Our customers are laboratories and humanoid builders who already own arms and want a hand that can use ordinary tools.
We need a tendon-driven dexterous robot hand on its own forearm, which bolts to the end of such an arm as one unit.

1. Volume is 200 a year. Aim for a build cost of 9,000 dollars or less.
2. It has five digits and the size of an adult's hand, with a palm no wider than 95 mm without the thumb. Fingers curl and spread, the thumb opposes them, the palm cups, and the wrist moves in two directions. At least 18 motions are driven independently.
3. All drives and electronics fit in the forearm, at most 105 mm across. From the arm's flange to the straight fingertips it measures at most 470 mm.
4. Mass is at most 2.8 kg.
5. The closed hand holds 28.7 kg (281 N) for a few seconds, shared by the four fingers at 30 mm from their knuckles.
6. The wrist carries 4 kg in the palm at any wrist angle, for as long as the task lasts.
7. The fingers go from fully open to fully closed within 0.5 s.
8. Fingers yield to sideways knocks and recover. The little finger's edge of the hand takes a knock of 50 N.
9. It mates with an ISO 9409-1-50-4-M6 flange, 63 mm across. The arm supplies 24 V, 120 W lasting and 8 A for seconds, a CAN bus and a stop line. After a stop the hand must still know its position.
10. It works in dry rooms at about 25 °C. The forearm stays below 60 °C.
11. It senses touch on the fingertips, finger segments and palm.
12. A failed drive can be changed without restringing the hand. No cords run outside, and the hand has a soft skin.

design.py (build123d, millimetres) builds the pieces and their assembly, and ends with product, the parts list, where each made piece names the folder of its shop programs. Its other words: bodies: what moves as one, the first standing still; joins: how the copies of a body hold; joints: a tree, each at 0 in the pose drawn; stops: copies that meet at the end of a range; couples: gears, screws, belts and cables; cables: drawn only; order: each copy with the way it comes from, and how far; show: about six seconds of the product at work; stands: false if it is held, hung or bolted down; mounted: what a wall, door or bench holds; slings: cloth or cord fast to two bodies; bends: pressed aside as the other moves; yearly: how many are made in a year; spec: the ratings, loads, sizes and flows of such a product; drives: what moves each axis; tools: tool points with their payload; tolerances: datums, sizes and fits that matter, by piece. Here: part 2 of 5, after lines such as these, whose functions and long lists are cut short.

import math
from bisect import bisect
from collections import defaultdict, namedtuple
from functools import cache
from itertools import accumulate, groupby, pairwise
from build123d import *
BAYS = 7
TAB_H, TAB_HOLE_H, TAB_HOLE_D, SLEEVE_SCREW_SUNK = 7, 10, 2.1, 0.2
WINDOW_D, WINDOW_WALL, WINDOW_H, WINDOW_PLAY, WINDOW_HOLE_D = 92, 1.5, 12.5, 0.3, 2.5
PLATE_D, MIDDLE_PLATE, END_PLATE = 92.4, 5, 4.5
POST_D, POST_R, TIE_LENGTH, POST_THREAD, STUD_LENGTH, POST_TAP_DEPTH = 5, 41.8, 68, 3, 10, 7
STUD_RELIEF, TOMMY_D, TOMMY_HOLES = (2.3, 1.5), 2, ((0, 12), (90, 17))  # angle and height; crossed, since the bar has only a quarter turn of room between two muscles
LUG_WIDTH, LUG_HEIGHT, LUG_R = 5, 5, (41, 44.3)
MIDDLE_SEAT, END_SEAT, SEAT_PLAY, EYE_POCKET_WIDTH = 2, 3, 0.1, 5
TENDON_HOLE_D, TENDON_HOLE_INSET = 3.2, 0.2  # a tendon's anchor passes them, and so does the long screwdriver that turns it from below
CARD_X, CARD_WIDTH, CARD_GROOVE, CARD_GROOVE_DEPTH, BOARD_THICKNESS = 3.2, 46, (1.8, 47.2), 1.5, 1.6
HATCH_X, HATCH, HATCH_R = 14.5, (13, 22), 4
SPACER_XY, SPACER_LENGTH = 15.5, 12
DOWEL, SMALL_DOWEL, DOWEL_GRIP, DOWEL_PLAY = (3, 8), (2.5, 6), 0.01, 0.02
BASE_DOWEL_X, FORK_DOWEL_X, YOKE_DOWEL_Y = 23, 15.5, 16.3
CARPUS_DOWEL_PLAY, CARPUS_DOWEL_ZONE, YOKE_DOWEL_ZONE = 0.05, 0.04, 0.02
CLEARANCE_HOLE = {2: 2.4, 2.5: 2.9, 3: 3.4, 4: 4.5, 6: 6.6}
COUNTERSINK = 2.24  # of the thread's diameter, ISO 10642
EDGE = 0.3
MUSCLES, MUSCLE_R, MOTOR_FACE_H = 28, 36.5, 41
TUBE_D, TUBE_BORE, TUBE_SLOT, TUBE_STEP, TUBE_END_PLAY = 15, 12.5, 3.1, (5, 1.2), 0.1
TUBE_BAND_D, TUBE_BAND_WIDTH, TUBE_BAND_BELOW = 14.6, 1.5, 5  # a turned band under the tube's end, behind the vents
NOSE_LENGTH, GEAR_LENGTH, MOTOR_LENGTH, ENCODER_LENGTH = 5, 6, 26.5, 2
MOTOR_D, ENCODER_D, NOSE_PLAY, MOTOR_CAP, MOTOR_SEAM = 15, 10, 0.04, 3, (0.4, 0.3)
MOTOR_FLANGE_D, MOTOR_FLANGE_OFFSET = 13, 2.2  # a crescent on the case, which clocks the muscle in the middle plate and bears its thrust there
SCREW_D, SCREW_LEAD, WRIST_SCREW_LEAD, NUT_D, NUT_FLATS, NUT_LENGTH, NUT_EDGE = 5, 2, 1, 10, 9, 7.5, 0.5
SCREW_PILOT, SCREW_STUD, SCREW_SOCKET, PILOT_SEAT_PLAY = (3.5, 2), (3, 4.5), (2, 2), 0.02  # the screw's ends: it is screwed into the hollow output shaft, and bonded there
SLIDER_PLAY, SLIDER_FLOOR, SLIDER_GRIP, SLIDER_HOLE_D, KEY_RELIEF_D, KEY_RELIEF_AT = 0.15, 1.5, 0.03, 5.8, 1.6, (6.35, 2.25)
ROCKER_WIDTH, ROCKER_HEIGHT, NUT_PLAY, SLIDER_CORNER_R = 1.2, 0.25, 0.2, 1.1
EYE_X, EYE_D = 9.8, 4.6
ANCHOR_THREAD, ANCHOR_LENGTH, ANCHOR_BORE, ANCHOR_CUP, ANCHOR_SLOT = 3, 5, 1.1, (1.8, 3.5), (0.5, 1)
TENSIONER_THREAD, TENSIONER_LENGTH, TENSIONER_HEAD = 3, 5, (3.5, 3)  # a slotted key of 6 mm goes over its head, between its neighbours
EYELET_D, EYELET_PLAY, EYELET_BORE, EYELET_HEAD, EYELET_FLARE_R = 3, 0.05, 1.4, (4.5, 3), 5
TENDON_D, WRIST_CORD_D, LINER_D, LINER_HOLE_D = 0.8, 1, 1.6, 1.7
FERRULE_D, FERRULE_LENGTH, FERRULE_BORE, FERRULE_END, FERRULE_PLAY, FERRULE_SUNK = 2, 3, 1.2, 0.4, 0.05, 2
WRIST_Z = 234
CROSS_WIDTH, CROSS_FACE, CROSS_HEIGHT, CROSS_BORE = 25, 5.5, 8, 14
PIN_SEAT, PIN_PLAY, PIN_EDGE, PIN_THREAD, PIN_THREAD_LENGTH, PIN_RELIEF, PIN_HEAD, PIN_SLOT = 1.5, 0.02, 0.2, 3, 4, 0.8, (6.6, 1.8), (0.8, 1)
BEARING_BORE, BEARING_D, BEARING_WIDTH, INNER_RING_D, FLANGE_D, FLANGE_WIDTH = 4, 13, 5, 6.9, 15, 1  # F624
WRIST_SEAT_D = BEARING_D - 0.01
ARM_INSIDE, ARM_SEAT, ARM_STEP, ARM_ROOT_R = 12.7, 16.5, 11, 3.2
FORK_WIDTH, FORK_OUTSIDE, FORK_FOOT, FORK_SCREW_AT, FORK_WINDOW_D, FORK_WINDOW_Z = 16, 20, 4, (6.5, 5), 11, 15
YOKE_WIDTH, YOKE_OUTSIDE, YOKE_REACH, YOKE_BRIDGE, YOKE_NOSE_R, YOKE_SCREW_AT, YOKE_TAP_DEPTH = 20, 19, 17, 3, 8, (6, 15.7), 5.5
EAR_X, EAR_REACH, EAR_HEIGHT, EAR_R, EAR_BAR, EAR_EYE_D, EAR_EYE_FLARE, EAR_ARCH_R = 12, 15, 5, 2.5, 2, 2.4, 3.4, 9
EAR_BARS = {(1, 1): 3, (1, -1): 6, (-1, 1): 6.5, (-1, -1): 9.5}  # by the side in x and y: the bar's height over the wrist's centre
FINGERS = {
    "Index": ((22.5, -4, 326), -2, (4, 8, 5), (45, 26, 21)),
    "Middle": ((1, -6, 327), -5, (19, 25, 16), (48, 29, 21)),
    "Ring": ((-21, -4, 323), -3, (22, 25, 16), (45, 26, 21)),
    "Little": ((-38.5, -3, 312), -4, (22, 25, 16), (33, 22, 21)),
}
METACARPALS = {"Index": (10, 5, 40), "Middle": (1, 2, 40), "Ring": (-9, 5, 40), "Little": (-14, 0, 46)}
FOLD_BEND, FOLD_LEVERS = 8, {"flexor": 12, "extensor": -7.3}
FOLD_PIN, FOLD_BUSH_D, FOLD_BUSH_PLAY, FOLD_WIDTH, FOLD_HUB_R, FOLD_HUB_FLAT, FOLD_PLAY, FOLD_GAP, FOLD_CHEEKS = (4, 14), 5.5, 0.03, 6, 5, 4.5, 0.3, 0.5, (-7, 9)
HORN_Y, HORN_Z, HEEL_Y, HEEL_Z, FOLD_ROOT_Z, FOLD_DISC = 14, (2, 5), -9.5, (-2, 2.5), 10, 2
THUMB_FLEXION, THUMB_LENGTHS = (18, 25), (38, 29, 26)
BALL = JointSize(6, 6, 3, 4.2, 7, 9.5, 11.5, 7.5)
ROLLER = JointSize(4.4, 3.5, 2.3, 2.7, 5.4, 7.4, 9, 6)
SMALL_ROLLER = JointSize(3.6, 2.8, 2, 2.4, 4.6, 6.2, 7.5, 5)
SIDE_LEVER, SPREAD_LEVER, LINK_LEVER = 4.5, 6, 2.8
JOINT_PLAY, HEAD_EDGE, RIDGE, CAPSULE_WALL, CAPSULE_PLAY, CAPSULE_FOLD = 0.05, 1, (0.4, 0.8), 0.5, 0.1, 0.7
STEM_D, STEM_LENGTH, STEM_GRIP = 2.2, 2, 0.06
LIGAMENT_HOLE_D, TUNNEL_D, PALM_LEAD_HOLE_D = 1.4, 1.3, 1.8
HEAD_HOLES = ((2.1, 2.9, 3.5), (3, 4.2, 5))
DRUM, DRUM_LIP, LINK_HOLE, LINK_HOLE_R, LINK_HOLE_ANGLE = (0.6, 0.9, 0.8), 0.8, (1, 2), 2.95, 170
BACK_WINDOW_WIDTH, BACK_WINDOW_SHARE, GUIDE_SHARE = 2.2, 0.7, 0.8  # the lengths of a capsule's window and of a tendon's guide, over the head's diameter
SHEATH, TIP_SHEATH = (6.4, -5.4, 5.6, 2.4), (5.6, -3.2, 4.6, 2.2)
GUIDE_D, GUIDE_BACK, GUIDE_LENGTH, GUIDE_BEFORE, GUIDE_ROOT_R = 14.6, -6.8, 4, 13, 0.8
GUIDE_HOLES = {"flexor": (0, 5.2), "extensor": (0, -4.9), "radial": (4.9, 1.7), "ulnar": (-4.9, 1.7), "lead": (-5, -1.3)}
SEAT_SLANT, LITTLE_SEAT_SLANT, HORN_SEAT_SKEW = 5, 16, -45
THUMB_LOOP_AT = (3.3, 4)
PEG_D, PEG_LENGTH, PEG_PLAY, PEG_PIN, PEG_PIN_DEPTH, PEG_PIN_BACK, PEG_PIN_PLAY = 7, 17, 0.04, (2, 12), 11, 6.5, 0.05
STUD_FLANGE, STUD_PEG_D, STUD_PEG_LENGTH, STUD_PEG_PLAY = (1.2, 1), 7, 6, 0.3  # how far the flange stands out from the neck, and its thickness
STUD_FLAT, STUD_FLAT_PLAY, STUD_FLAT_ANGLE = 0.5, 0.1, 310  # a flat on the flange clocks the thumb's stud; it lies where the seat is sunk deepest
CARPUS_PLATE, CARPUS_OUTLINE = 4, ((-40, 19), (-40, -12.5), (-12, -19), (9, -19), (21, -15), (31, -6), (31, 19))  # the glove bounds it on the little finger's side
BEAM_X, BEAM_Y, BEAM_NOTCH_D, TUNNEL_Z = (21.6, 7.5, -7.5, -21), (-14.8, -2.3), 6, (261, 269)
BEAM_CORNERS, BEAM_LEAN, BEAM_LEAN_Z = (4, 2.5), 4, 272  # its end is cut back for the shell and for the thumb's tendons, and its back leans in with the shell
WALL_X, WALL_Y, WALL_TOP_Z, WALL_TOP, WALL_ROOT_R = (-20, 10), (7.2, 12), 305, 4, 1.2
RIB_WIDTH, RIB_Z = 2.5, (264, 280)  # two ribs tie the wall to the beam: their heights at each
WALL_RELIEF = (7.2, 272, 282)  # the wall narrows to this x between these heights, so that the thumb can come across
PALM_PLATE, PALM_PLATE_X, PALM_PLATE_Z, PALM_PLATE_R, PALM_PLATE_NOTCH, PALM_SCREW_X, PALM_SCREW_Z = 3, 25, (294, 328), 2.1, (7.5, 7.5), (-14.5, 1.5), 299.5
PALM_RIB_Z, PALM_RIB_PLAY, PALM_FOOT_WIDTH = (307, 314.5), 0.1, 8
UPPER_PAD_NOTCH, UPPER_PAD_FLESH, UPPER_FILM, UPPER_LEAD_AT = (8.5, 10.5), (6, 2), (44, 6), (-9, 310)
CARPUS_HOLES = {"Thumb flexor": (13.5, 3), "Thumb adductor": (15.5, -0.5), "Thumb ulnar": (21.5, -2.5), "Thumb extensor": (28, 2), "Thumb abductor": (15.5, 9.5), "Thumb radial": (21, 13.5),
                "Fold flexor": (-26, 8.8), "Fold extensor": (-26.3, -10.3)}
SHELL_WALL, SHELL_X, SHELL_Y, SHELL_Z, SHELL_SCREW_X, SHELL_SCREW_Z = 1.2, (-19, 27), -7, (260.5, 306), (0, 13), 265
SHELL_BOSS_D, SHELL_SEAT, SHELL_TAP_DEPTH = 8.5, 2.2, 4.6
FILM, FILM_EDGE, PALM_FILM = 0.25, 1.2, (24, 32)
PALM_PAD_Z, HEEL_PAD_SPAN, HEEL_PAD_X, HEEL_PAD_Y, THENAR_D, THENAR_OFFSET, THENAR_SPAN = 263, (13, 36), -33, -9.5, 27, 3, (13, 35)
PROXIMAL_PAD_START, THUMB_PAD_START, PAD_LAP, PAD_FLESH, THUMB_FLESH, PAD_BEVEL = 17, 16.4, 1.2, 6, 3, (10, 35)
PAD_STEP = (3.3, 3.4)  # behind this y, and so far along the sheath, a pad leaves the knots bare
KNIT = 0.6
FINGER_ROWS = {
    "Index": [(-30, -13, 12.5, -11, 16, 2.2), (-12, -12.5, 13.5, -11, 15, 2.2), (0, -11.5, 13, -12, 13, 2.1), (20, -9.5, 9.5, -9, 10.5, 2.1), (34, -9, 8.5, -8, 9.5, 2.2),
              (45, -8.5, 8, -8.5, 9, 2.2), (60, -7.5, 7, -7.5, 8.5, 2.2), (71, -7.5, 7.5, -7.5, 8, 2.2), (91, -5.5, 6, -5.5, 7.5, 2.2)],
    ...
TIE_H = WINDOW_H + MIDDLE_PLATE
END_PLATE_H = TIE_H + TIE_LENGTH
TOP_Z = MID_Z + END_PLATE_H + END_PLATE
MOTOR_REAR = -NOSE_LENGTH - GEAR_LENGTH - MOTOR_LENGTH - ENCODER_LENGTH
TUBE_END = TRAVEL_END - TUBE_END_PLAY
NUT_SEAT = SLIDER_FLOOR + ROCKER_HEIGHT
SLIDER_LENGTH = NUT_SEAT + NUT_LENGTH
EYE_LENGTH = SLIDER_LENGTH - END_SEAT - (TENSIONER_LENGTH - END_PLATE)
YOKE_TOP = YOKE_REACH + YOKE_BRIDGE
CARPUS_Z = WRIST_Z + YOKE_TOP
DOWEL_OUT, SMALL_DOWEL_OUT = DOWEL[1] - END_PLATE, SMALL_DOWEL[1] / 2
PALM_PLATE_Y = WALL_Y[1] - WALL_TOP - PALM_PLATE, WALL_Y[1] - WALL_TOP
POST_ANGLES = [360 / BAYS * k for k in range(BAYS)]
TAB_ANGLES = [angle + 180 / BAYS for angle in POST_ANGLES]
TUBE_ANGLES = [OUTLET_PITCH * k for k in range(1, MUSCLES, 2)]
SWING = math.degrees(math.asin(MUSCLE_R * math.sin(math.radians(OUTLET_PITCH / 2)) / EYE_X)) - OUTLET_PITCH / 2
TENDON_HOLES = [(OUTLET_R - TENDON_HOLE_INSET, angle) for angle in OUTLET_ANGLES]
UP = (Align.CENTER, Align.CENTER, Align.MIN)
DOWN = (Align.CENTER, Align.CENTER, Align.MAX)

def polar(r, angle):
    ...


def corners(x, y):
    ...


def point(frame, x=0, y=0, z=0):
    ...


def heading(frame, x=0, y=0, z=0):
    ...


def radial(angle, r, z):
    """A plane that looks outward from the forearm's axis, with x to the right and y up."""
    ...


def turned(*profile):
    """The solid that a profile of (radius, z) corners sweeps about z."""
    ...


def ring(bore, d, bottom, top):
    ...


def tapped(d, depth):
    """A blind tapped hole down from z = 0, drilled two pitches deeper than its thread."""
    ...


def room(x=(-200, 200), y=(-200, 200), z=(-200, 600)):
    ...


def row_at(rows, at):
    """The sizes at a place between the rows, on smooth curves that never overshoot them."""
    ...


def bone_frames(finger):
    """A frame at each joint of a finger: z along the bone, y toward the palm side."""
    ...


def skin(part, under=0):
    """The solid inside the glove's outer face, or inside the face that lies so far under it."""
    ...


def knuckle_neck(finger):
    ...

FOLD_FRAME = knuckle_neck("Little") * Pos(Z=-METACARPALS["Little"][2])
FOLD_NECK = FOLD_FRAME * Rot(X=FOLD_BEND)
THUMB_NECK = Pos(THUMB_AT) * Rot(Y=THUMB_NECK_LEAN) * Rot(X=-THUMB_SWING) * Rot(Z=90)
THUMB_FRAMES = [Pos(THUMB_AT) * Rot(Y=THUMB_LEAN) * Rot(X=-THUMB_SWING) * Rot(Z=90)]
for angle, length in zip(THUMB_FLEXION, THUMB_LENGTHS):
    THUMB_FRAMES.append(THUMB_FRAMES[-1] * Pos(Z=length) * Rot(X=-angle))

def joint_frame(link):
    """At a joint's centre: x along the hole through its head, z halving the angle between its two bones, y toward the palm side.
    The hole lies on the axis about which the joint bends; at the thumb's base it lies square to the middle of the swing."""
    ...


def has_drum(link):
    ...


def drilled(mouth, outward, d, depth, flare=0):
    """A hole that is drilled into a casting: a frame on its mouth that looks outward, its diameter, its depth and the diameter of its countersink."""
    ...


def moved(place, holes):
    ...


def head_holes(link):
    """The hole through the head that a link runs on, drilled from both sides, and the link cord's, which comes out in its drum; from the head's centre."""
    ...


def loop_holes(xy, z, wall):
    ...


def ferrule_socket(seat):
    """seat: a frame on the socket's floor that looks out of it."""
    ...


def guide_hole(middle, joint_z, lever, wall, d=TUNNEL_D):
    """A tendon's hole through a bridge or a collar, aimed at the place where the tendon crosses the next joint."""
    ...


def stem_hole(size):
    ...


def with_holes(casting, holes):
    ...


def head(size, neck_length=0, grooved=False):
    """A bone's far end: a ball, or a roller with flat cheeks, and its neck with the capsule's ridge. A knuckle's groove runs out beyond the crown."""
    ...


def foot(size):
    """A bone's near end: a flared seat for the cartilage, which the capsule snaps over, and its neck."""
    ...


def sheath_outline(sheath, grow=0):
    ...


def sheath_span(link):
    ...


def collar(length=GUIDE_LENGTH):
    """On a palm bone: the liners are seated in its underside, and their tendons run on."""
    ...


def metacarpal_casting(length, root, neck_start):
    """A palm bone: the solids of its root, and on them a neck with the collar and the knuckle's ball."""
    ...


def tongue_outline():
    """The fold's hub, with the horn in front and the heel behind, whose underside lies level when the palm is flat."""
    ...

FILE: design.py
def little_metacarpal_parts():
    """It stands on the fold's tongue; a disc carries the near end of the heel pad."""
    length, disc = METACARPALS["Little"][2], HEEL_PAD_SPAN[0]
    with BuildPart() as tongue:
        extrude(tongue_outline(), amount=FOLD_WIDTH / 2, both=True)
    shank = turned((0, FOLD_HUB_R + 2), (BALL.neck - EDGE, FOLD_HUB_R + 2), (PEG_D / 2, FOLD_ROOT_Z - 1), (PEG_D / 2, disc + FOLD_DISC), (BALL.neck, length - GUIDE_BEFORE - GUIDE_LENGTH),
                   (0, length - GUIDE_BEFORE - GUIDE_LENGTH))
    with BuildPart() as root:
        add([shank, Pos(Z=disc) * collar(FOLD_DISC)])
        roots = root.edges().filter_by(GeomType.CIRCLE).filter_by_position(Axis.Z, disc - 0.01, disc + FOLD_DISC + 0.01)
        fillet([edge for edge in roots if edge.radius < GUIDE_D / 4], GUIDE_ROOT_R)
    casting = metacarpal_casting(length, [tongue.part, root.part], length - GUIDE_BEFORE - GUIDE_LENGTH)
    holes = [drilled((0, y, -FOLD_HUB_R), (0, 0, -1), TUNNEL_D, FOLD_HUB_R + HORN_Z[1] + EDGE) for y in FOLD_LEVERS.values()]
    return casting, holes + moved(Pos(Z=length), knuckle_holes("Little")), drilled((-FOLD_WIDTH / 2 - 1, 0, 0), (-1, 0, 0), FOLD_BUSH_D - DOWEL_GRIP, FOLD_WIDTH + 2)


def make_fold_bush():
    return ring(FOLD_PIN[0] + FOLD_BUSH_PLAY, FOLD_BUSH_D, -FOLD_WIDTH / 2, FOLD_WIDTH / 2)


def collar_seat(finger, tendon):
    """Where a finger's liner ends, from the knuckle's centre."""
    hole = Vector(GUIDE_HOLES[tendon])
    across, down = polar(1, 90 - (LITTLE_SEAT_SLANT if finger == "Little" else SEAT_SLANT))
    skew = HORN_SEAT_SKEW if (finger, tendon) == ("Little", "flexor") else 0
    outward = hole.normalized().rotate(Axis.Z, skew) * across - Vector(0, 0, down)
    return Plane(hole - Vector(0, 0, GUIDE_BEFORE + GUIDE_LENGTH) - outward * FERRULE_SUNK, z_dir=outward).location


def collar_hole(tendon, z):
    return guide_hole((*GUIDE_HOLES[tendon], z), 0, BALL.lever, GUIDE_LENGTH, TUNNEL_D if tendon == "lead" else LINER_HOLE_D)


def knuckle_holes(digit):
    """A palm bone's holes at its far end, from the knuckle's centre. The thumb's tendons pass both its collars in short liners."""
    holes = head_holes(digit_links(digit)[0])
    for tendon in GUIDE_HOLES:
        if digit == "Thumb" or tendon == "lead":
            holes.append(collar_hole(tendon, -GUIDE_BEFORE - GUIDE_LENGTH / 2))
        else:
            seat, wall = collar_seat(digit, tendon), GUIDE_LENGTH - FERRULE_SUNK
            holes += [ferrule_socket(seat), guide_hole(tuple(seat.position + (0, 0, wall / 2)), 0, BALL.lever, wall)]
    return holes


def thumb_metacarpal_parts():
    """It stands on a ball, with a second collar. The abductor and the adductor end in the holes of its loops."""
    length, start = THUMB_LENGTHS[0], BALL.cuff + 0.2
    holes = loop_holes(THUMB_LOOP_AT, start, GUIDE_LENGTH) + [collar_hole(tendon, start + GUIDE_LENGTH / 2) for tendon in GUIDE_HOLES]
    return metacarpal_casting(length, [foot(BALL), Pos(Z=start) * collar()], start), holes + moved(Pos(Z=length), knuckle_holes("Thumb")), stem_hole(BALL)


def peg_pin_frame():
    """At the cross pin's outer end, looking out of the back of the hand."""
    return Plane.XZ.offset(PEG_PIN_BACK).location * Pos(Y=-PEG_PIN_DEPTH)


def fixed_metacarpal_parts(finger):
    """The three fixed palm bones are one casting, drilled each on the axis of its own knuckle."""
    length, peg = METACARPALS[finger][2], (PEG_D - PEG_PLAY) / 2
    shank = length - GUIDE_BEFORE - GUIDE_LENGTH
    root = turned((0, -PEG_LENGTH), (peg - 2 * EDGE, -PEG_LENGTH), (peg, 2 * EDGE - PEG_LENGTH), (peg, 0), (BALL.neck, shank), (0, shank))
    pin = (peg_pin_frame() * Pos(Z=PEG_D / 2 - PEG_PIN_BACK), PEG_PIN[0] + 2 * PEG_PIN_PLAY, PEG_D, 0)
    return metacarpal_casting(length, [root], shank), [pin, *moved(Pos(Z=length), knuckle_holes(finger))]


def make_metacarpal(finger):
    return with_holes(*fixed_metacarpal_parts(finger))


STUD_SEAT = Pos(Z=-BALL.cuff - 0.2 - STUD_FLANGE[1])


def stud_flange(d, thickness, play=0):
    with BuildPart() as flange:
        Cylinder(d / 2, thickness, align=UP)
        split(bisect_by=radial(STUD_FLAT_ANGLE, BALL.neck + STUD_FLAT + play, 0), keep=Keep.BOTTOM)
    return flange.part


def stud_parts():
    """The ball on which the thumb runs, on a flange and a peg."""
    with BuildPart() as stud:
        add(head(BALL))
        with Locations(STUD_SEAT):
            add(stud_flange(2 * (BALL.neck + STUD_FLANGE[0]), STUD_FLANGE[1]))
            Cylinder((STUD_PEG_D - STUD_PEG_PLAY) / 2, STUD_PEG_LENGTH, align=DOWN)
    return stud.part, head_holes(LINKS["thumb metacarpal"])


def make_thumb_stud():
    return with_holes(*stud_parts())


FIXED_FINGERS = ("Index", "Middle", "Ring")
SEATS = [knuckle_neck(finger) * Pos(Z=-METACARPALS[finger][2]) for finger in FIXED_FINGERS]
THUMB_SEAT = THUMB_NECK * STUD_SEAT
FOLD_PIN_FRAME = FOLD_FRAME * Plane((FOLD_CHEEKS[0], 0, 0), z_dir=(-1, 0, 0)).location
PALM_SCREW_FRAMES = [Plane((x, WALL_Y[1], PALM_SCREW_Z), z_dir=(0, 1, 0)).location for x in PALM_SCREW_X]
SHELL_SCREW_FRAMES = [Plane.XZ.offset(-BEAM_Y[0]).location * Pos(x, SHELL_SCREW_Z) for x in SHELL_SCREW_X]


def carpal_tunnel():
    """The liners rise through it, and lean forward past the beam."""
    return turned((0, CARPUS_Z), (CROSS_BORE / 2, CARPUS_Z), (CROSS_BORE / 2, TUNNEL_Z[0]), (-BEAM_Y[1] - EDGE, TUNNEL_Z[1]), (0, TUNNEL_Z[1]))


def beam_outline():
    (right, *_, left), (back, front), (rear, fore) = BEAM_X, BEAM_Y, BEAM_CORNERS
    with BuildSketch() as outline:
        Polygon((left, back), (right - rear, back), (right, back + rear), (right, front - fore), (right - fore, front), (left, front), align=None)
    return outline.sketch


def fold_slot(reach=FOLD_HUB_R + 1):
    """The room between the fold's cheeks, in front of the post and over it; about the fold's centre."""
    half, low = (FOLD_WIDTH + FOLD_PLAY) / 2, -FOLD_HUB_R - FOLD_GAP
    return room((-half, half), (low, reach), (low, FOLD_HUB_R + 1))


def fold_block():
    """Two cheeks for the fold's pin, and behind them the post on which the heel lands. The inner cheek grows out of the beam."""
    with BuildPart() as block:
        with BuildSketch(Plane.YZ.offset(FOLD_CHEEKS[0])):
            Circle(FOLD_HUB_R)
            Rectangle(2 * FOLD_HUB_R, 4 * FOLD_HUB_R, align=(Align.CENTER, Align.MAX))
        extrude(amount=FOLD_CHEEKS[1] - FOLD_CHEEKS[0])
        add(room((-(FOLD_WIDTH + FOLD_PLAY) / 2, FOLD_CHEEKS[1]), (HEEL_Y, 0), (-4 * FOLD_HUB_R, HEEL_Z[0])))
        add(fold_slot(), mode=Mode.SUBTRACT)
        split(bisect_by=Plane(FOLD_FRAME.inverse() * Pos(Z=CARPUS_Z + CARPUS_PLATE)))
    return FOLD_FRAME * block.part


def carpus_casting():
    """The root of the hand: a plate on the yoke, a beam for three palm bones, the wall behind the palm pad, the fold's block, and a seat for the thumb's stud."""
    plate_top = CARPUS_Z + CARPUS_PLATE
    root_top = plate_top + WALL_ROOT_R
    with BuildPart() as carpus:
        for seat, (right, left) in zip(SEATS, pairwise(BEAM_X)):
            with BuildPart():
                extrude(Pos(Z=plate_top) * beam_outline(), amount=WALL_TOP_Z - plate_top)
                add(room(x=(left, right)), mode=Mode.INTERSECT)
                split(bisect_by=Plane(seat), keep=Keep.BOTTOM)
        split(bisect_by=Plane((0, BEAM_Y[0], BEAM_LEAN_Z), z_dir=(0, *polar(1, -BEAM_LEAN))))
        add(fold_block())
        with Locations(*[(x, y, plate_top) for x, y in corners(*YOKE_SCREW_AT)]):
            Cylinder(BEAM_NOTCH_D / 2, WALL_TOP_Z - plate_top, align=UP, mode=Mode.SUBTRACT)
        with BuildPart():
            with BuildSketch(Plane.XY.offset(CARPUS_Z)):
                Polygon(*CARPUS_OUTLINE, align=None)
            extrude(amount=CARPUS_PLATE)
            add(skin("Palm", KNIT), mode=Mode.INTERSECT)
        with BuildSketch(Plane.YZ.offset(WALL_X[0])):  # the wall bears the grasp, and tapers with its moment
            with Locations((sum(WALL_Y) / 2, plate_top)):
                Rectangle(WALL_Y[1] - WALL_Y[0] + 2 * WALL_ROOT_R, WALL_ROOT_R, align=(Align.CENTER, Align.MIN))
            with Locations((WALL_Y[0] - WALL_ROOT_R, root_top), (WALL_Y[1] + WALL_ROOT_R, root_top)):
                Circle(WALL_ROOT_R, mode=Mode.SUBTRACT)
            Polygon((WALL_Y[0], root_top), (WALL_Y[1], root_top), (WALL_Y[1], WALL_TOP_Z), (PALM_PLATE_Y[1], WALL_TOP_Z), (PALM_PLATE_Y[1], PALM_PLATE_Z[0] - 1), align=None)
        extrude(amount=WALL_X[1] - WALL_X[0], dir=(1, 0, 0))
        with BuildSketch(Plane.YZ.offset(WALL_X[0]), Plane.YZ.offset(WALL_X[1] - RIB_WIDTH)):
            Polygon((BEAM_Y[1], plate_top), (sum(WALL_Y) / 2, plate_top), (sum(WALL_Y) / 2, RIB_Z[1]), (BEAM_Y[1], RIB_Z[0]), align=None)
        extrude(amount=RIB_WIDTH, dir=(1, 0, 0))
        with BuildSketch(Plane.XZ.offset(-WALL_Y[1])):
            Polygon((WALL_X[1], WALL_RELIEF[1]), (WALL_X[1], WALL_TOP_Z), (WALL_RELIEF[0], WALL_TOP_Z), (WALL_RELIEF[0], WALL_RELIEF[2]), align=None)
        extrude(amount=WALL_Y[1], mode=Mode.SUBTRACT)
        r = BALL.neck + STUD_FLANGE[0]
        with BuildPart():
            with Locations((THUMB_SEAT.position.X, THUMB_SEAT.position.Y, plate_top)):
                Cylinder(r + 0.5, CARPUS_PLATE, align=UP)
            split(bisect_by=Plane(THUMB_SEAT), keep=Keep.BOTTOM)
        with Locations(THUMB_SEAT):
            add(stud_flange(2 * (r + 0.6), CARPUS_PLATE, STUD_FLAT_PLAY), mode=Mode.SUBTRACT)
        add(carpal_tunnel(), mode=Mode.SUBTRACT)
    return carpus.part


def carpus_seat(xy):
    """Where a liner of the thumb or of the palm fold ends."""
    return Plane((*xy, CARPUS_Z + FERRULE_SUNK), z_dir=(0, 0, -1)).location


def carpus_holes():
    """Those that are drilled, and those that are reamed."""
    holes = [(THUMB_SEAT, STUD_PEG_D, STUD_PEG_LENGTH + 1, 0), drilled((sum(WALL_X) / 2, WALL_Y[1], PALM_PAD_Z + 7), (0, 1, 0), PALM_LEAD_HOLE_D, WALL_Y[1] - WALL_Y[0])]
    holes += [drilled((*xy, CARPUS_Z), (0, 0, -1), CLEARANCE_HOLE[2.5], CARPUS_PLATE) for xy in corners(*YOKE_SCREW_AT)]
    for tendon, xy in CARPUS_HOLES.items():
        holes += [drilled((*xy, CARPUS_Z), (0, 0, -1), TUNNEL_D, FOLD_FRAME.position.Z - CARPUS_Z if tendon == "Fold extensor" else CARPUS_PLATE), ferrule_socket(carpus_seat(xy))]
    holes += [(seat * peg_pin_frame() * Pos(Z=1), PEG_PIN[0] + PEG_PIN_PLAY, PEG_PIN[1] + 2, 0) for seat in SEATS]
    holes += [(frame, CLEARANCE_HOLE[3], WALL_TOP, COUNTERSINK * 3) for frame in PALM_SCREW_FRAMES]
    fits = [(seat, PEG_D, PEG_LENGTH + 0.5, 0) for seat in SEATS] + [(FOLD_PIN_FRAME, FOLD_PIN[0] - DOWEL_GRIP, FOLD_PIN[1] + 0.5, 0)]
    return holes, fits + [drilled((0, side * YOKE_DOWEL_Y, CARPUS_Z), (0, 0, -1), SMALL_DOWEL[0] + CARPUS_DOWEL_PLAY, CARPUS_PLATE) for side in (-1, 1)]


def make_carpus():
    with BuildPart() as carpus:
        add(with_holes(carpus_casting(), sum(carpus_holes(), [])))
        with Locations(*SHELL_SCREW_FRAMES):
            add(tapped(3, SHELL_TAP_DEPTH), mode=Mode.SUBTRACT)
    return carpus.part


def palm_top(half, drop):
    """The upper edge of the palm plate or of its pad, from the thumb's side across: x and z."""
    edge = []
    for x, _, z in (FINGERS[finger][0] for finger in FIXED_FINGERS):
        edge += [(x + half, PALM_PLATE_Z[1]), (x + half, z - drop), (x - half, z - drop), (x - half, PALM_PLATE_Z[1])]
    return [(PALM_PLATE_X, edge[1][1]), *edge[2:-2], (-PALM_PLATE_X, edge[-2][1])]


def palm_plate_outline():
    with BuildSketch(Plane.XZ) as outline:
        Polygon(*palm_top(*PALM_PLATE_NOTCH), (-PALM_PLATE_X, WALL_TOP_Z), (WALL_X[0], PALM_PLATE_Z[0]), (WALL_RELIEF[0], PALM_PLATE_Z[0]), (PALM_PLATE_X, WALL_TOP_Z), align=None)
        fillet(outline.vertices(), PALM_PLATE_R)
    return outline.sketch


def collar_front(finger):
    """Where the palm plate's rib meets a palm bone."""
    return point(knuckle_neck(finger), 0, GUIDE_D / 2 + PALM_RIB_PLAY, -GUIDE_BEFORE)

def make_palm_plate():
    """The middle finger's collar lies further back than its neighbours', so the rib has a foot there."""
    (back, front), rib, foot = PALM_PLATE_Y, collar_front("Index"), collar_front("Middle")
    with BuildPart() as plate:
        extrude(Pos(Y=front) * palm_plate_outline(), amount=front - foot.Y, dir=(0, -1, 0))
        add([room(y=(-200, back), z=(0, PALM_RIB_Z[0])), room(y=(-200, back), z=(PALM_RIB_Z[1], 600))], mode=Mode.SUBTRACT)
        add([room((-200, foot.X - PALM_FOOT_WIDTH / 2), (-200, rib.Y)), room((foot.X + PALM_FOOT_WIDTH / 2, 200), (-200, rib.Y))], mode=Mode.SUBTRACT)
        with Locations(*PALM_SCREW_FRAMES):
            Hole(3 / 2)
        with Locations(Plane((UPPER_LEAD_AT[0], front, UPPER_LEAD_AT[1]), z_dir=(0, 1, 0))):
            Hole(PALM_LEAD_HOLE_D / 2)
    return plate.part


def make_back_shell():
    with BuildPart() as shell:
        add(skin("Palm", KNIT))
        add(room(SHELL_X, (-200, SHELL_Y), SHELL_Z), mode=Mode.INTERSECT)
        with BuildPart(mode=Mode.SUBTRACT):
            add(skin("Palm", KNIT + SHELL_WALL))
            with Locations(*SHELL_SCREW_FRAMES):
                Cylinder(SHELL_BOSS_D / 2, 10, align=UP, mode=Mode.SUBTRACT)
        with Locations(*[frame * Pos(Z=SHELL_SEAT) for frame in SHELL_SCREW_FRAMES]):
            CounterSinkHole(CLEARANCE_HOLE[3] / 2, COUNTERSINK * 3 / 2, SHELL_SEAT, counter_sink_angle=90)
            Cylinder(COUNTERSINK * 3 / 2, 10, align=UP, mode=Mode.SUBTRACT)
    return shell.part


def make_cartilage(size):
    """The face of a joint, which runs dry: a cup for a ball or a trough for a roller, on a stem that is pressed into the bone. The tendons always press it home."""
    stem, end = (STEM_D + STEM_GRIP) / 2, size.back + STEM_LENGTH
    with BuildPart() as cartilage:
        add(turned((0, size.head / 2), (size.cup, size.head / 2), (size.cup, size.back), (stem, size.back), (stem, end - EDGE), (stem - EDGE, end), (0, end)))
        if size is BALL:
            Sphere(size.head + JOINT_PLAY, mode=Mode.SUBTRACT)
        else:
            Cylinder(size.head + JOINT_PLAY, 3 * size.cup, rotation=(0, 90, 0), mode=Mode.SUBTRACT)
    return cartilage.part


def capsule_body(size, bend, wall, past=0):
    """The room inside a capsule (wall 0) or all that its outer face encloses: the head's shape, a fold on its back and palm side, and a cuff toward each bone."""
    r, cup = size.head + CAPSULE_PLAY + wall, size.cup + CAPSULE_PLAY + wall
    ridge, neck, end = size.neck + RIDGE[0] + JOINT_PLAY + wall, size.neck + wall, size.cuff + past
    cuff = turned((0, 2), (cup, 2), (cup, size.back + 0.6 + wall / 2), (ridge, size.ridge - 0.4 + wall / 2), (ridge, size.ridge + JOINT_PLAY + wall), (neck, size.ridge + JOINT_PLAY + 1.5 * wall), (neck, end), (0, end))
    crest = size.head + CAPSULE_PLAY + CAPSULE_FOLD + wall * math.sqrt(2)
    fold = [(crest - 2, -2), (crest, 0), (crest - 2, 2)]
    with BuildPart() as body:
        if size is BALL:
            Sphere(r)
            add(turned((0, -2), *fold, (0, 2)))
        else:
            Cylinder(r, 2 * (size.half + CAPSULE_PLAY + wall), rotation=(0, 90, 0))
            fillet(body.edges().filter_by(GeomType.CIRCLE), HEAD_EDGE / 2 + wall)
            with BuildSketch(Plane.YZ):
                Polygon(*fold, *[(-y, -z) for y, z in fold], align=None)
            extrude(amount=size.half - HEAD_EDGE + wall, both=True)
        add([Rot(X=-bend / 2) * cuff, Rot(X=180 + bend / 2) * cuff])
    return body.part


def capsule_frame(link):
    bone, neck = heading(link.frame, z=1), heading(link.neck, z=1)
    return Plane(link.frame.position, x_dir=bone.cross(neck), z_dir=bone + neck).location


def capsule_bend(link):
    return round(heading(link.frame, z=1).get_angle(heading(link.neck, z=1)))


def capsule_blank(link):
    """A capsule before it is cored: a hole on each side lets the ligaments, the bands and a drum out of the head, and a window in its back keeps the extensor off the rubber."""
    size, joint = link.near, capsule_frame(link).inverse() * joint_frame(link)
    with BuildPart() as openings:
        Cylinder(HEAD_HOLES[size is BALL][2] / 2, 4 * size.head, rotation=(0, 90, 0))
        if has_drum(link):
            Cylinder(LINK_LEVER - TENDON_D / 2 + DRUM_LIP + CAPSULE_PLAY, 2 * size.head, rotation=(0, 90, 0), align=UP)
        with BuildSketch(Plane.XZ.offset(size.head / 2)):
            SlotOverall(2 * size.head * BACK_WINDOW_SHARE, BACK_WINDOW_WIDTH, rotation=90)
        extrude(amount=size.head)
    with BuildPart() as blank:
        add(capsule_body(size, capsule_bend(link), CAPSULE_WALL))
        add(joint * openings.part, mode=Mode.SUBTRACT)
    return blank.part


def make_capsule(link):
    """The sleeve that covers and centres a joint, moulded at the angle at which the joint rests."""
    with BuildPart() as capsule:
        add(capsule_blank(link))
        add(capsule_body(link.near, capsule_bend(link), 0, past=1), mode=Mode.SUBTRACT)
    return capsule.part


# Each moving bone: its digit, body and joint, the body it stands on, its frame and that of the head it runs on, its length, the sizes of its two joints
Link = namedtuple("Link", "digit body joint parent frame neck length near far")


def links():
    found = [Link("Fold", "little metacarpal", "palm fold", "palm", FOLD_FRAME, FOLD_NECK, METACARPALS["Little"][2], None, BALL)]
    chains = [(finger, bone_frames(finger), knuckle_neck(finger), FINGERS[finger][3], ("proximal", "middle", "distal"), ("knuckle", "middle joint", "end joint"),
               (BALL, ROLLER, SMALL_ROLLER, None)) for finger in FINGERS]
    chains.append(("Thumb", THUMB_FRAMES, THUMB_NECK, THUMB_LENGTHS, ("metacarpal", "proximal", "distal"), ("base", "knuckle", "end joint"), (BALL, BALL, ROLLER, None)))
    for digit, frames, neck, lengths, bones, joints, sizes in chains:
        parent = "little metacarpal" if digit == "Little" else "palm"
        for k in range(3):
            found.append(Link(digit, f"{digit.lower()} {bones[k]}", f"{digit.lower()} {joints[k]}", parent, frames[k], neck, lengths[k], sizes[k], sizes[k + 1]))
            parent, neck = found[-1].body, frames[k] * Pos(Z=lengths[k])
    return {link.body: link for link in found}


LINKS = links()
TIED_LINKS = [link for link in LINKS.values() if link.near]  # all but the fold, which has a pin


def digit_links(digit):
    """The bones beyond a digit's knuckle."""
    return [link for body, link in LINKS.items() if link.digit == digit and "metacarpal" not in body]


# ================================================================ Flesh and touch
def pad_span(link):
    start, end = sheath_span(link)
    return (start if link.near is not BALL else PROXIMAL_PAD_START if link.digit in FINGERS else THUMB_PAD_START), end


def film_outline(sheath):
    with BuildSketch() as outline:
        add(sheath_outline(sheath, FILM))
        split(bisect_by=Plane.XZ.offset(-FILM_EDGE), keep=Keep.BOTTOM)
    return outline.sketch


def make_touch_film(sheath, length):
    """A bought array of pressure cells, wrapped round the palm side of a sheath."""
    with BuildPart() as film:
        extrude(film_outline(sheath), amount=length)
        extrude(sheath_outline(sheath), amount=length, mode=Mode.SUBTRACT)
    return film.part


def make_palm_film():
    with BuildPart() as film:
        add(room((sum(WALL_X) / 2 - PALM_FILM[0] / 2, sum(WALL_X) / 2 + PALM_FILM[0] / 2), (WALL_Y[1], WALL_Y[1] + FILM), (PALM_PAD_Z + 5, PALM_PAD_Z + 5 + PALM_FILM[1])))
    return film.part


def make_upper_palm_film():
    with BuildPart() as film:
        add(room((-UPPER_FILM[0] / 2, UPPER_FILM[0] / 2), (PALM_PLATE_Y[1], PALM_PLATE_Y[1] + FILM), (WALL_TOP_Z + 1, WALL_TOP_Z + 1 + UPPER_FILM[1])))
    return film.part


def finger_pad_blank(body):
    """The flesh of one finger segment before it is cored: what the glove encloses, bevelled on the palm side so that the joints can close, and stepped back from the knots."""
    link = LINKS[body]
    start, end = pad_span(link)
    start, end = start - PAD_LAP, end + PAD_LAP if link.far else link.length + 5
    half = row_at(FINGER_ROWS[link.digit], PROXIMAL_PAD_START + 8)[1] - KNIT if link.near is BALL and link.digit in FINGERS else 12
    front, flesh = (SHEATH if link.far else TIP_SHEATH)[2] + FILM, THUMB_FLESH if body == "thumb proximal" else PAD_FLESH
    near, far = (flesh * math.tan(math.radians(PAD_BEVEL[size is ROLLER])) for size in (link.near, link.far))
    step = pad_span(link)[0] + PAD_STEP[1]
    back = [(-14, start)] if link.near is BALL else [(-14, step), (PAD_STEP[0], step), (PAD_STEP[0], start)]
    with BuildPart() as blank:
        with BuildSketch(Plane.YZ):
            Polygon(*back, (front, start), (front + flesh, start + near), (front + flesh, end - far), (front, end), (-14, end), align=None)
        extrude(amount=half, both=True)
        add(link.frame.inverse() * skin(link.digit, KNIT), mode=Mode.INTERSECT)
    return blank.part


def finger_pad_core(body):
    link = LINKS[body]
    sheath = SHEATH if link.far else TIP_SHEATH
    with BuildPart() as core:
        with BuildSketch(Plane.XY.offset(-10)):
            add([sheath_outline(sheath), film_outline(sheath)])
        extrude(amount=10 + (link.length + 10 if link.far else pad_span(link)[1]))
    return core.part


def make_finger_pad(body):
    with BuildPart() as pad:
        add(finger_pad_blank(body))
        add(finger_pad_core(body), mode=Mode.SUBTRACT)
    return pad.part


def palm_bone_core():
    with BuildPart() as core:
        Cylinder(GUIDE_D / 2, 70, align=UP)
    return core.part


def thenar_pad_blank():
    with BuildPart() as blank:
        with BuildSketch(Plane.XY.offset(THENAR_SPAN[0])):
            with Locations((0, -THENAR_OFFSET)):
                Circle(THENAR_D / 2)
        extrude(amount=THENAR_SPAN[1] - THENAR_SPAN[0])
        add(THUMB_FRAMES[0].inverse() * skin("Palm", KNIT), mode=Mode.INTERSECT)
    return blank.part


def heel_pad_blank():
    with BuildPart() as blank:
        add(FOLD_FRAME.inverse() * skin("Palm", KNIT))
        add(FOLD_FRAME.inverse() * room((-200, HEEL_PAD_X), (HEEL_PAD_Y, 200)), mode=Mode.INTERSECT)
        add(room(z=HEEL_PAD_SPAN), mode=Mode.INTERSECT)
    return blank.part


def make_palm_bone_pad(blank):
    """The ball of the thumb or the heel of the hand, which sits on the collars of its palm bone."""
    with BuildPart() as pad:
        add(blank)
        add(palm_bone_core(), mode=Mode.SUBTRACT)
    return pad.part


def palm_pad_blank():
    with BuildPart() as blank:
        add(skin("Palm", KNIT))
        add(room(WALL_X, (WALL_Y[1], 200), (PALM_PAD_Z, WALL_TOP_Z)), mode=Mode.INTERSECT)
    return blank.part


def make_palm_pad():
    with BuildPart() as pad:
        add(palm_pad_blank())
        add(make_palm_film(), mode=Mode.SUBTRACT)
    return pad.part


def upper_palm_pad_blank():
    """On the palm plate. It thins toward the knuckles, as the glove does."""
    back, (low, high) = PALM_PLATE_Y[1], UPPER_PAD_FLESH
    with BuildPart() as blank:
        with BuildSketch(Plane.XZ.offset(-back)) as outline:
            Polygon(*palm_top(*UPPER_PAD_NOTCH), (-PALM_PLATE_X, WALL_TOP_Z), (PALM_PLATE_X, WALL_TOP_Z), align=None)
            fillet([v for v in outline.vertices() if v.Y > WALL_TOP_Z + 1], PALM_PLATE_R)
        extrude(amount=low + 1, dir=(0, 1, 0))
        split(bisect_by=Plane((0, back + low, WALL_TOP_Z), z_dir=(0, PALM_PLATE_Z[1] - WALL_TOP_Z, low - high)), keep=Keep.BOTTOM)
    return blank.part


def make_upper_palm_pad():
    with BuildPart() as pad:
        add(upper_palm_pad_blank())
        add(make_upper_palm_film(), mode=Mode.SUBTRACT)
    return pad.part


# ================================================================ Wrist; each piece is built about the wrist's centre
def fork_outline():
    """Two arms on a foot, seen from the back of the hand."""
    root = WRIST_Z - TOP_Z
    floor, end = root - FORK_FOOT, FORK_WIDTH / 2
    half = [(FORK_OUTSIDE, -root), (FORK_OUTSIDE, -ARM_STEP), (ARM_SEAT, -ARM_STEP), (ARM_SEAT, end), (ARM_INSIDE, end), (ARM_INSIDE, -floor)]
    with BuildSketch() as outline:
        with BuildLine():
            Polyline(*half, *[(-x, y) for x, y in half[::-1]], close=True)
        make_face()
        fillet([v for v in outline.vertices() if abs(v.Y + floor) < 0.01], ARM_ROOT_R)
        with Locations(*[(side * (ARM_SEAT + ARM_ROOT_R / 2), ARM_ROOT_R / 2 - ARM_STEP) for side in (-1, 1)]):
            Rectangle(ARM_ROOT_R, ARM_ROOT_R)
        with Locations(*[(side * (ARM_SEAT + ARM_ROOT_R), ARM_ROOT_R - ARM_STEP) for side in (-1, 1)]):
            Circle(ARM_ROOT_R, mode=Mode.SUBTRACT)
    return Plane.XZ * outline.sketch


def make_wrist_fork():
    bottom = TOP_Z - WRIST_Z
    with BuildPart() as fork:
        extrude(fork_outline(), amount=FORK_WIDTH / 2, both=True)
        with BuildSketch(Plane.YZ):
            Rectangle(FORK_WIDTH, -bottom, align=(Align.CENTER, Align.MAX))
            Circle(FORK_WIDTH / 2)
            Circle(WRIST_SEAT_D / 2, mode=Mode.SUBTRACT)
            with Locations((0, bottom + FORK_WINDOW_Z)):  # the thumb's and the little finger's liners come in here
                Circle(FORK_WINDOW_D / 2, mode=Mode.SUBTRACT)
        extrude(amount=FORK_OUTSIDE + 1, both=True, mode=Mode.INTERSECT)
        with Locations(*[(x, y, bottom + FORK_FOOT) for x, y in corners(*FORK_SCREW_AT)]):
            Hole(CLEARANCE_HOLE[3] / 2, FORK_FOOT)
        with Locations((-FORK_DOWEL_X, 0, bottom), (FORK_DOWEL_X, 0, bottom)):
            Cylinder((DOWEL[0] + DOWEL_PLAY) / 2, DOWEL_OUT + 1, align=UP, mode=Mode.SUBTRACT)
    return fork.part


def yoke_gap():
    """The room between the yoke's arms, seen from the thumb's side."""
    with BuildSketch(Plane.YZ) as gap:
        with Locations((0, YOKE_REACH)):
            RectangleRounded(2 * ARM_INSIDE, 2 * YOKE_TOP, ARM_ROOT_R, align=(Align.CENTER, Align.MAX))
    return gap.sketch


def nose_corner():
    """Where an arm's flank leaves its round nose."""
    return polar(YOKE_NOSE_R, -math.degrees(math.acos(2 * YOKE_NOSE_R / YOKE_WIDTH)))


def ear_plate(side):
    """The raised face of one arm: an ear on each hand, and an arch over the bearing's flange."""
    with BuildSketch(Plane.XZ) as plate:
        halves = [[(0, low), (x * EAR_REACH, low), (x * EAR_REACH, low + EAR_HEIGHT), (x * YOKE_WIDTH / 2, YOKE_TOP)] for x in (1, -1) for low in [EAR_BARS[x, side] - EAR_BAR / 2]]
        outline = Polygon(*halves[0], *halves[1][::-1], align=None)
        fillet([v for v in outline.vertices() if abs(v.X) > EAR_X], EAR_R)
        Circle(EAR_ARCH_R, mode=Mode.SUBTRACT)
    return plate.sketch


def ear_eyes(side):
    return [(x * EAR_X, side * YOKE_OUTSIDE, EAR_BARS[x, side] + (EAR_BAR + EAR_EYE_D) / 2) for x in (-1, 1)]


def make_wrist_yoke():
    """It is tumbled until its edges are round, for the cords and the liners."""
    flank = [nose_corner(), (YOKE_WIDTH / 2, 0), (YOKE_WIDTH / 2, YOKE_TOP)]
    with BuildPart() as yoke:
        with BuildSketch(Plane.XZ):
            Polygon(*flank, *[(-x, z) for x, z in flank[::-1]], align=None)
            Circle(YOKE_NOSE_R)
            Circle(WRIST_SEAT_D / 2, mode=Mode.SUBTRACT)
        extrude(amount=ARM_SEAT, both=True)
        extrude(yoke_gap(), amount=YOKE_WIDTH, both=True, mode=Mode.SUBTRACT)
        for side in (-1, 1):
            extrude(Pos(Y=side * ARM_SEAT) * ear_plate(side), amount=YOKE_OUTSIDE - ARM_SEAT, dir=(0, side, 0))
            with Locations(*[Plane(eye, z_dir=(0, side, 0)) for eye in ear_eyes(side)]):
                CounterSinkHole(EAR_EYE_D / 2, EAR_EYE_FLARE / 2, YOKE_OUTSIDE - ARM_SEAT, counter_sink_angle=90)
        with Locations((0, 0, YOKE_TOP)):
            Cylinder(CROSS_BORE / 2, YOKE_BRIDGE, align=DOWN, mode=Mode.SUBTRACT)
        with Locations(*[(x, y, YOKE_TOP) for x, y in corners(*YOKE_SCREW_AT)]):
            add(tapped(2.5, YOKE_TAP_DEPTH), mode=Mode.SUBTRACT)
        with Locations((0, -YOKE_DOWEL_Y, YOKE_TOP), (0, YOKE_DOWEL_Y, YOKE_TOP)):
            Cylinder((SMALL_DOWEL[0] - DOWEL_GRIP) / 2, SMALL_DOWEL_OUT + 0.5, align=DOWN, mode=Mode.SUBTRACT)
    return yoke.part


PIN_FRAMES = [radial(angle, CROSS_WIDTH / 2, 0).location for angle in (0, 180, 90, 270)]


def cross_outline():
    """Its four small faces bear on the bearings' inner rings only."""
    with BuildSketch() as outline:
        Polygon(*[Vector(CROSS_WIDTH / 2, side * CROSS_FACE / 2).rotate(Axis.Z, angle) for angle in (0, 90, 180, 270) for side in (-1, 1)], align=None)
    return outline.sketch


def make_wrist_cross():
    with BuildPart() as cross:
        extrude(cross_outline(), amount=CROSS_HEIGHT / 2, both=True)
        with Locations(*PIN_FRAMES):
            Cylinder(BEARING_BORE / 2, PIN_SEAT + 0.2, align=DOWN, mode=Mode.SUBTRACT)
            Cylinder(PIN_THREAD / 2, CROSS_WIDTH / 2 - 5, align=DOWN, mode=Mode.SUBTRACT)
        Hole(CROSS_BORE / 2)
    return cross.part


def make_wrist_pin():
    """A shoulder screw that clamps a bearing's inner ring to the cross; z = 0 on the cross."""
    journal, thread, tip, top = (BEARING_BORE - PIN_PLAY) / 2, PIN_THREAD / 2, -PIN_SEAT - PIN_THREAD_LENGTH, BEARING_WIDTH + PIN_HEAD[1]
    with BuildPart() as pin:
        add(turned((0, tip), (thread - EDGE, tip), (thread, tip + EDGE), (thread, -PIN_SEAT - PIN_RELIEF), (STUD_RELIEF[0] / 2, -PIN_SEAT - PIN_RELIEF), (STUD_RELIEF[0] / 2, -PIN_SEAT),
                   (journal - PIN_EDGE, -PIN_SEAT), (journal, PIN_EDGE - PIN_SEAT), (journal, BEARING_WIDTH), (PIN_HEAD[0] / 2, BEARING_WIDTH), (PIN_HEAD[0] / 2, top), (0, top)))
        with Locations((0, 0, top)):
            Box(2 * PIN_HEAD[0], *PIN_SLOT, align=DOWN, mode=Mode.SUBTRACT)
    return pin.part


# ================================================================ Muscle; z = 0 on the motor's face, x toward the slot
def tube_step():
    """The corner of the tube's end that gives way to a key on the motor."""
    return room((TUBE_STEP[0], TUBE_D), z=(-NOSE_LENGTH, TUBE_STEP[1] - NOSE_LENGTH))


def make_muscle_tube():
    """It is bonded on the motor's nose, and guides the slider in its greased, hard-anodised bore. At a wrist cord's 240 N the slot's lips give 0.15 mm, at 140 MPa."""
    outer, bore = TUBE_D / 2, TUBE_BORE / 2
    with BuildPart() as tube:
        add(turned((bore + EDGE, -NOSE_LENGTH), (outer, -NOSE_LENGTH), (outer, TUBE_END - EDGE), (outer - EDGE, TUBE_END), (bore + EDGE, TUBE_END), (bore, TUBE_END - EDGE), (bore, EDGE - NOSE_LENGTH)))
        add(Pos(Z=TUBE_END - TUBE_BAND_BELOW) * ring(TUBE_BAND_D, TUBE_D + 1, 0, TUBE_BAND_WIDTH), mode=Mode.SUBTRACT)
        with BuildSketch(Plane.YZ.offset(outer)):  # keeps the slider from turning
            with Locations((0, -TUBE_SLOT / 2)):
                SlotOverall(2 * TUBE_END, TUBE_SLOT, rotation=90, align=(Align.MIN, Align.CENTER))
        extrude(amount=-2, mode=Mode.SUBTRACT)
        add(tube_step(), mode=Mode.SUBTRACT)
    return tube.part


def slider_outline():
    """The body, the key that runs in the tube's slot, and the eye."""
    with BuildSketch() as outline:
        Rectangle(EYE_X, TUBE_SLOT - SLIDER_PLAY, align=(Align.MIN, Align.CENTER))
        with Locations((EYE_X, 0)):
            Circle(EYE_D / 2)
        fillet([v for v in outline.vertices() if TUBE_D / 2 < v.X < EYE_X], SLIDER_CORNER_R)
        Circle((TUBE_BORE - SLIDER_PLAY) / 2)
    return outline.sketch


def nut_pocket():
    with BuildSketch() as pocket:
        SlotCenterToCenter(2 * NUT_PLAY, NUT_D)
        Rectangle(2 * NUT_D, NUT_FLATS - SLIDER_GRIP, mode=Mode.INTERSECT)
    return pocket.sketch


def beside_rocker():
    with BuildSketch() as floors:
        add(nut_pocket())
        Rectangle(ROCKER_WIDTH, 2 * NUT_D, mode=Mode.SUBTRACT)
        fillet([v for v in floors.vertices() if abs(v.X) < ROCKER_WIDTH], SLIDER_CORNER_R)
    return floors.sketch


def make_slider():
    """The tendon's anchor is screwed into its eye, which stops short of its mouth, so that the mouth can enter the top plate's seat. The slider bears the tendon's moment against
    the tube's bore, and may cock as far as its play allows: it grips the ball nut by its two flats only, and the nut draws it down by a rocker on its floor, so that nut and screw
    bear thrust alone."""
    with BuildPart() as slider:
        extrude(slider_outline(), amount=EYE_LENGTH)
        Cylinder((TUBE_BORE - SLIDER_PLAY) / 2, SLIDER_LENGTH, align=UP)
        extrude(Pos(Z=NUT_SEAT) * nut_pocket(), amount=NUT_LENGTH, mode=Mode.SUBTRACT)
        extrude(Pos(Z=SLIDER_FLOOR) * beside_rocker(), amount=ROCKER_HEIGHT, dir=(0, 0, 1), mode=Mode.SUBTRACT)
        Hole(SLIDER_HOLE_D / 2)
        with Locations(*[(KEY_RELIEF_AT[0], side * KEY_RELIEF_AT[1]) for side in (-1, 1)]):
            Hole(KEY_RELIEF_D / 2)
        with Locations((EYE_X, 0)):
            Hole(ANCHOR_THREAD / 2)
    return slider.part


def make_anchor():
    """A hollow, headless screw with a nylon patch, and a cup for the tendon's knot; z = 0 on its slotted end. Turned down, it takes up 3.5 mm of a wrist cord;
    turned up and out of the slider, it frees any tendon with all its knots tied."""
    with BuildPart() as anchor:
        add(ring(ANCHOR_BORE, ANCHOR_THREAD, 0, ANCHOR_LENGTH))
        Cylinder(ANCHOR_CUP[0] / 2, ANCHOR_CUP[1], align=UP, mode=Mode.SUBTRACT)
        Box(2 * ANCHOR_THREAD, *ANCHOR_SLOT, align=UP, mode=Mode.SUBTRACT)
    return anchor.part


def flange_outline(play=0):
    """It looks away from the forearm's axis."""
    with BuildSketch() as outline:
        with Locations(polar(MOTOR_FLANGE_OFFSET, 180 + SWING)):
            Circle((MOTOR_FLANGE_D + play) / 2)
    return outline.sketch


def make_motor():
    """Encoder, motor, planetary stage and thrust bearing in one case."""
    r, nose, bore, cap = MOTOR_D / 2, (TUBE_BORE - NOSE_PLAY) / 2, SCREW_D / 2 + 0.03, MOTOR_REAR + ENCODER_LENGTH
    gear = -NOSE_LENGTH - GEAR_LENGTH
    with BuildPart() as motor:
        add(turned((0, MOTOR_REAR), (ENCODER_D / 2, MOTOR_REAR), (ENCODER_D / 2, cap), (r - EDGE, cap), (r, cap + EDGE), (r, -NOSE_LENGTH), (nose, -NOSE_LENGTH), (nose, -EDGE), (nose - EDGE, 0),
                   (bore, 0), (bore, gear), (0, gear)))
        add([ring(MOTOR_D - 2 * MOTOR_SEAM[1], MOTOR_D, z - MOTOR_SEAM[0], z) for z in (gear, cap + MOTOR_CAP)], mode=Mode.SUBTRACT)
        extrude(Pos(Z=TIE_H - MOTOR_FACE_H) * flange_outline(), amount=-MIDDLE_SEAT)
        with BuildPart():
            add(ring(0, MOTOR_D, -NOSE_LENGTH, 0))
            add(Pos(SEAT_PLAY / 2, 0, -SEAT_PLAY) * tube_step(), mode=Mode.INTERSECT)
    return motor.part


def make_motor_shaft():
    with BuildPart() as shaft:
        add(ring(0, SCREW_D, 0.1 - NOSE_LENGTH - GEAR_LENGTH, 0))
        add(tapped(SCREW_STUD[0], SCREW_PILOT[1] + SCREW_STUD[1] + 1), mode=Mode.SUBTRACT)
        Cylinder((SCREW_PILOT[0] + PILOT_SEAT_PLAY) / 2, SCREW_PILOT[1] + EDGE, align=DOWN, mode=Mode.SUBTRACT)
    return shaft.part


def make_ball_screw():
    """The nut, in its slider, guides the far end."""
    r, pilot, stud, tip, end = SCREW_D / 2, SCREW_PILOT[0] / 2, SCREW_STUD[0] / 2, -SCREW_PILOT[1] - SCREW_STUD[1], TUBE_END - 0.2
    screw = turned((0, tip), (stud - EDGE, tip), (stud, tip + EDGE), (stud, -SCREW_PILOT[1]), (pilot, -SCREW_PILOT[1]), (pilot, 0), (r, 0), (r, end), (0, end))
    return with_hex_socket(screw, SCREW_SOCKET[0], end, SCREW_SOCKET[1])


def make_ball_nut():
    bore, r = SCREW_D / 2 + 0.03, NUT_D / 2
    with BuildPart() as nut:
        add(turned((bore, 0), (r - NUT_EDGE, 0), (r, NUT_EDGE), (r, NUT_LENGTH), (bore, NUT_LENGTH)))
        Box(2 * NUT_D, NUT_FLATS, NUT_LENGTH, align=UP, mode=Mode.INTERSECT)
    return nut.part


def make_inner_ring():
    return ring(BEARING_BORE, INNER_RING_D, 0, BEARING_WIDTH)


def make_outer_ring():
    inside, rim, outside, top = INNER_RING_D / 2 + 0.05, BEARING_D / 2 - 1.3, BEARING_D / 2, BEARING_WIDTH
    return turned((inside, 0.3), (rim, 0.3), (rim, 0), (outside, 0), (outside, top - FLANGE_WIDTH), (FLANGE_D / 2, top - FLANGE_WIDTH), (FLANGE_D / 2, top), (rim, top), (rim, top - 0.3), (inside, top - 0.3))


def make_tensioner():
    """A hollow screw with a socket for the liner, and a nylon patch on its thread that keeps its setting; z = 0 under its head.
    The muscle itself keeps its tendon taut: the tensioner only takes up stretch, so that the stroke stays centred."""
    with BuildPart() as screw:
        with BuildSketch():
            RegularPolygon(TENSIONER_HEAD[0] / 2, 6, major_radius=False, rotation=0)
        extrude(amount=TENSIONER_HEAD[1])
        Cylinder(TENSIONER_THREAD / 2, TENSIONER_LENGTH, align=DOWN)
        with Locations((0, 0, TENSIONER_HEAD[1])):
            CounterBoreHole(0.6, LINER_D / 2 + 0.1, TENSIONER_HEAD[1] - 0.5)
    return screw.part


def make_eyelet():
    """A polished ceramic trumpet, over which a wrist cord leaves the top plate; z = 0 under its head."""
    bore, (d, top) = EYELET_BORE / 2, EYELET_HEAD
    with BuildPart() as eyelet:
        with BuildSketch(Plane.XZ):
            Polygon((bore, -END_PLATE), (EYELET_D / 2, -END_PLATE), (EYELET_D / 2, 0), (d / 2, 0), (d / 2, top), (bore, top), align=None)
            with BuildSketch(mode=Mode.SUBTRACT):
                Rectangle(d, top, align=(Align.MIN, Align.MIN))
                with Locations((bore + EYELET_FLARE_R, 0)):
                    Circle(EYELET_FLARE_R, mode=Mode.SUBTRACT)
        revolve(axis=Axis.Z)
    return eyelet.part


def make_ferrule():
    """Crimped on the far end of a liner's steel coil; the PTFE lining runs on through it and through the bone. z = 0 on its seat."""
    return turned((FERRULE_BORE / 2, 0), (FERRULE_D / 2, 0), (FERRULE_D / 2, FERRULE_LENGTH), (LINER_D / 2, FERRULE_LENGTH), (LINER_D / 2, FERRULE_END), (FERRULE_BORE / 2, FERRULE_END))

# ================================================================ Forearm; the pieces of a tier are built as they lie in the upper one, z = 0 at mid height
def tube_frames(z):
    return [Rot(Z=angle) * Pos(MUSCLE_R, 0, z) * Rot(Z=180 - SWING) for angle in TUBE_ANGLES]


def card_grooves():
    with BuildSketch() as grooves:
        with Locations((-CARD_X, 0), (CARD_X, 0)):
            SlotOverall(CARD_GROOVE[1], CARD_GROOVE[0], rotation=90)
    return grooves.sketch


def lug_outline():
    with BuildSketch() as lug:
        with Locations((LUG_R[0], 0)):
            Rectangle(LUG_R[1], LUG_WIDTH, align=(Align.MIN, Align.CENTER))
        Circle(LUG_R[1], mode=Mode.INTERSECT)
    return lug.sketch


def make_middle_plate():
    with BuildPart() as plate:
        add(ring(0, PLATE_D, WINDOW_H, TIE_H))
        with BuildSketch(Plane.XY.offset(WINDOW_H)):  # lugs behind the sleeve's tabs
            add([Rot(Z=angle) * lug_outline() for angle in TAB_ANGLES])
        extrude(amount=-LUG_HEIGHT)
        extrude([frame * flange_outline(SEAT_PLAY).face() for frame in tube_frames(TIE_H)], amount=-MIDDLE_SEAT, mode=Mode.SUBTRACT)
        extrude(Pos(Z=TIE_H) * card_grooves(), amount=-CARD_GROOVE_DEPTH, mode=Mode.SUBTRACT)
        with BuildSketch(Plane.XY.offset(TIE_H)):
            with Locations(*tube_frames(0)):
                Circle((MOTOR_D + SEAT_PLAY) / 2)
            with PolarLocations(POST_R, BAYS):
                Circle(CLEARANCE_HOLE[POST_THREAD] / 2)
            with Locations(*[polar(*hole) for hole in TENDON_HOLES]):
                Circle(TENDON_HOLE_D / 2)
            with Locations(*corners(SPACER_XY, SPACER_XY)):
                Circle(2.5 / 2)
            with Locations((-HATCH_X, 0), (HATCH_X, 0)):
                RectangleRounded(*HATCH, HATCH_R)
        extrude(amount=-MIDDLE_PLATE, mode=Mode.SUBTRACT)
        with Locations(*[radial(angle, LUG_R[1], TAB_HOLE_H) for angle in TAB_ANGLES]):
            Cylinder(2 / 2, LUG_R[1] - LUG_R[0] + 1, align=DOWN, mode=Mode.SUBTRACT)
    return plate.part


def end_plate():
    """What the top and the bottom plate share: seats for the tubes, grooves for the driver boards, the tie posts' screws."""
    with BuildPart() as plate:
        add(ring(0, PLATE_D, END_PLATE_H, END_PLATE_H + END_PLATE))
        with Locations(*tube_frames(END_PLATE_H)):
            Cylinder((TUBE_D + SEAT_PLAY) / 2, END_SEAT, align=UP, mode=Mode.SUBTRACT)
        extrude(Pos(Z=END_PLATE_H) * card_grooves(), amount=CARD_GROOVE_DEPTH, mode=Mode.SUBTRACT)
        with Locations(*[(*polar(POST_R, angle), END_PLATE_H + END_PLATE) for angle in POST_ANGLES]):
            CounterSinkHole(CLEARANCE_HOLE[POST_THREAD] / 2, COUNTERSINK * POST_THREAD / 2, counter_sink_angle=90)
    return plate.part
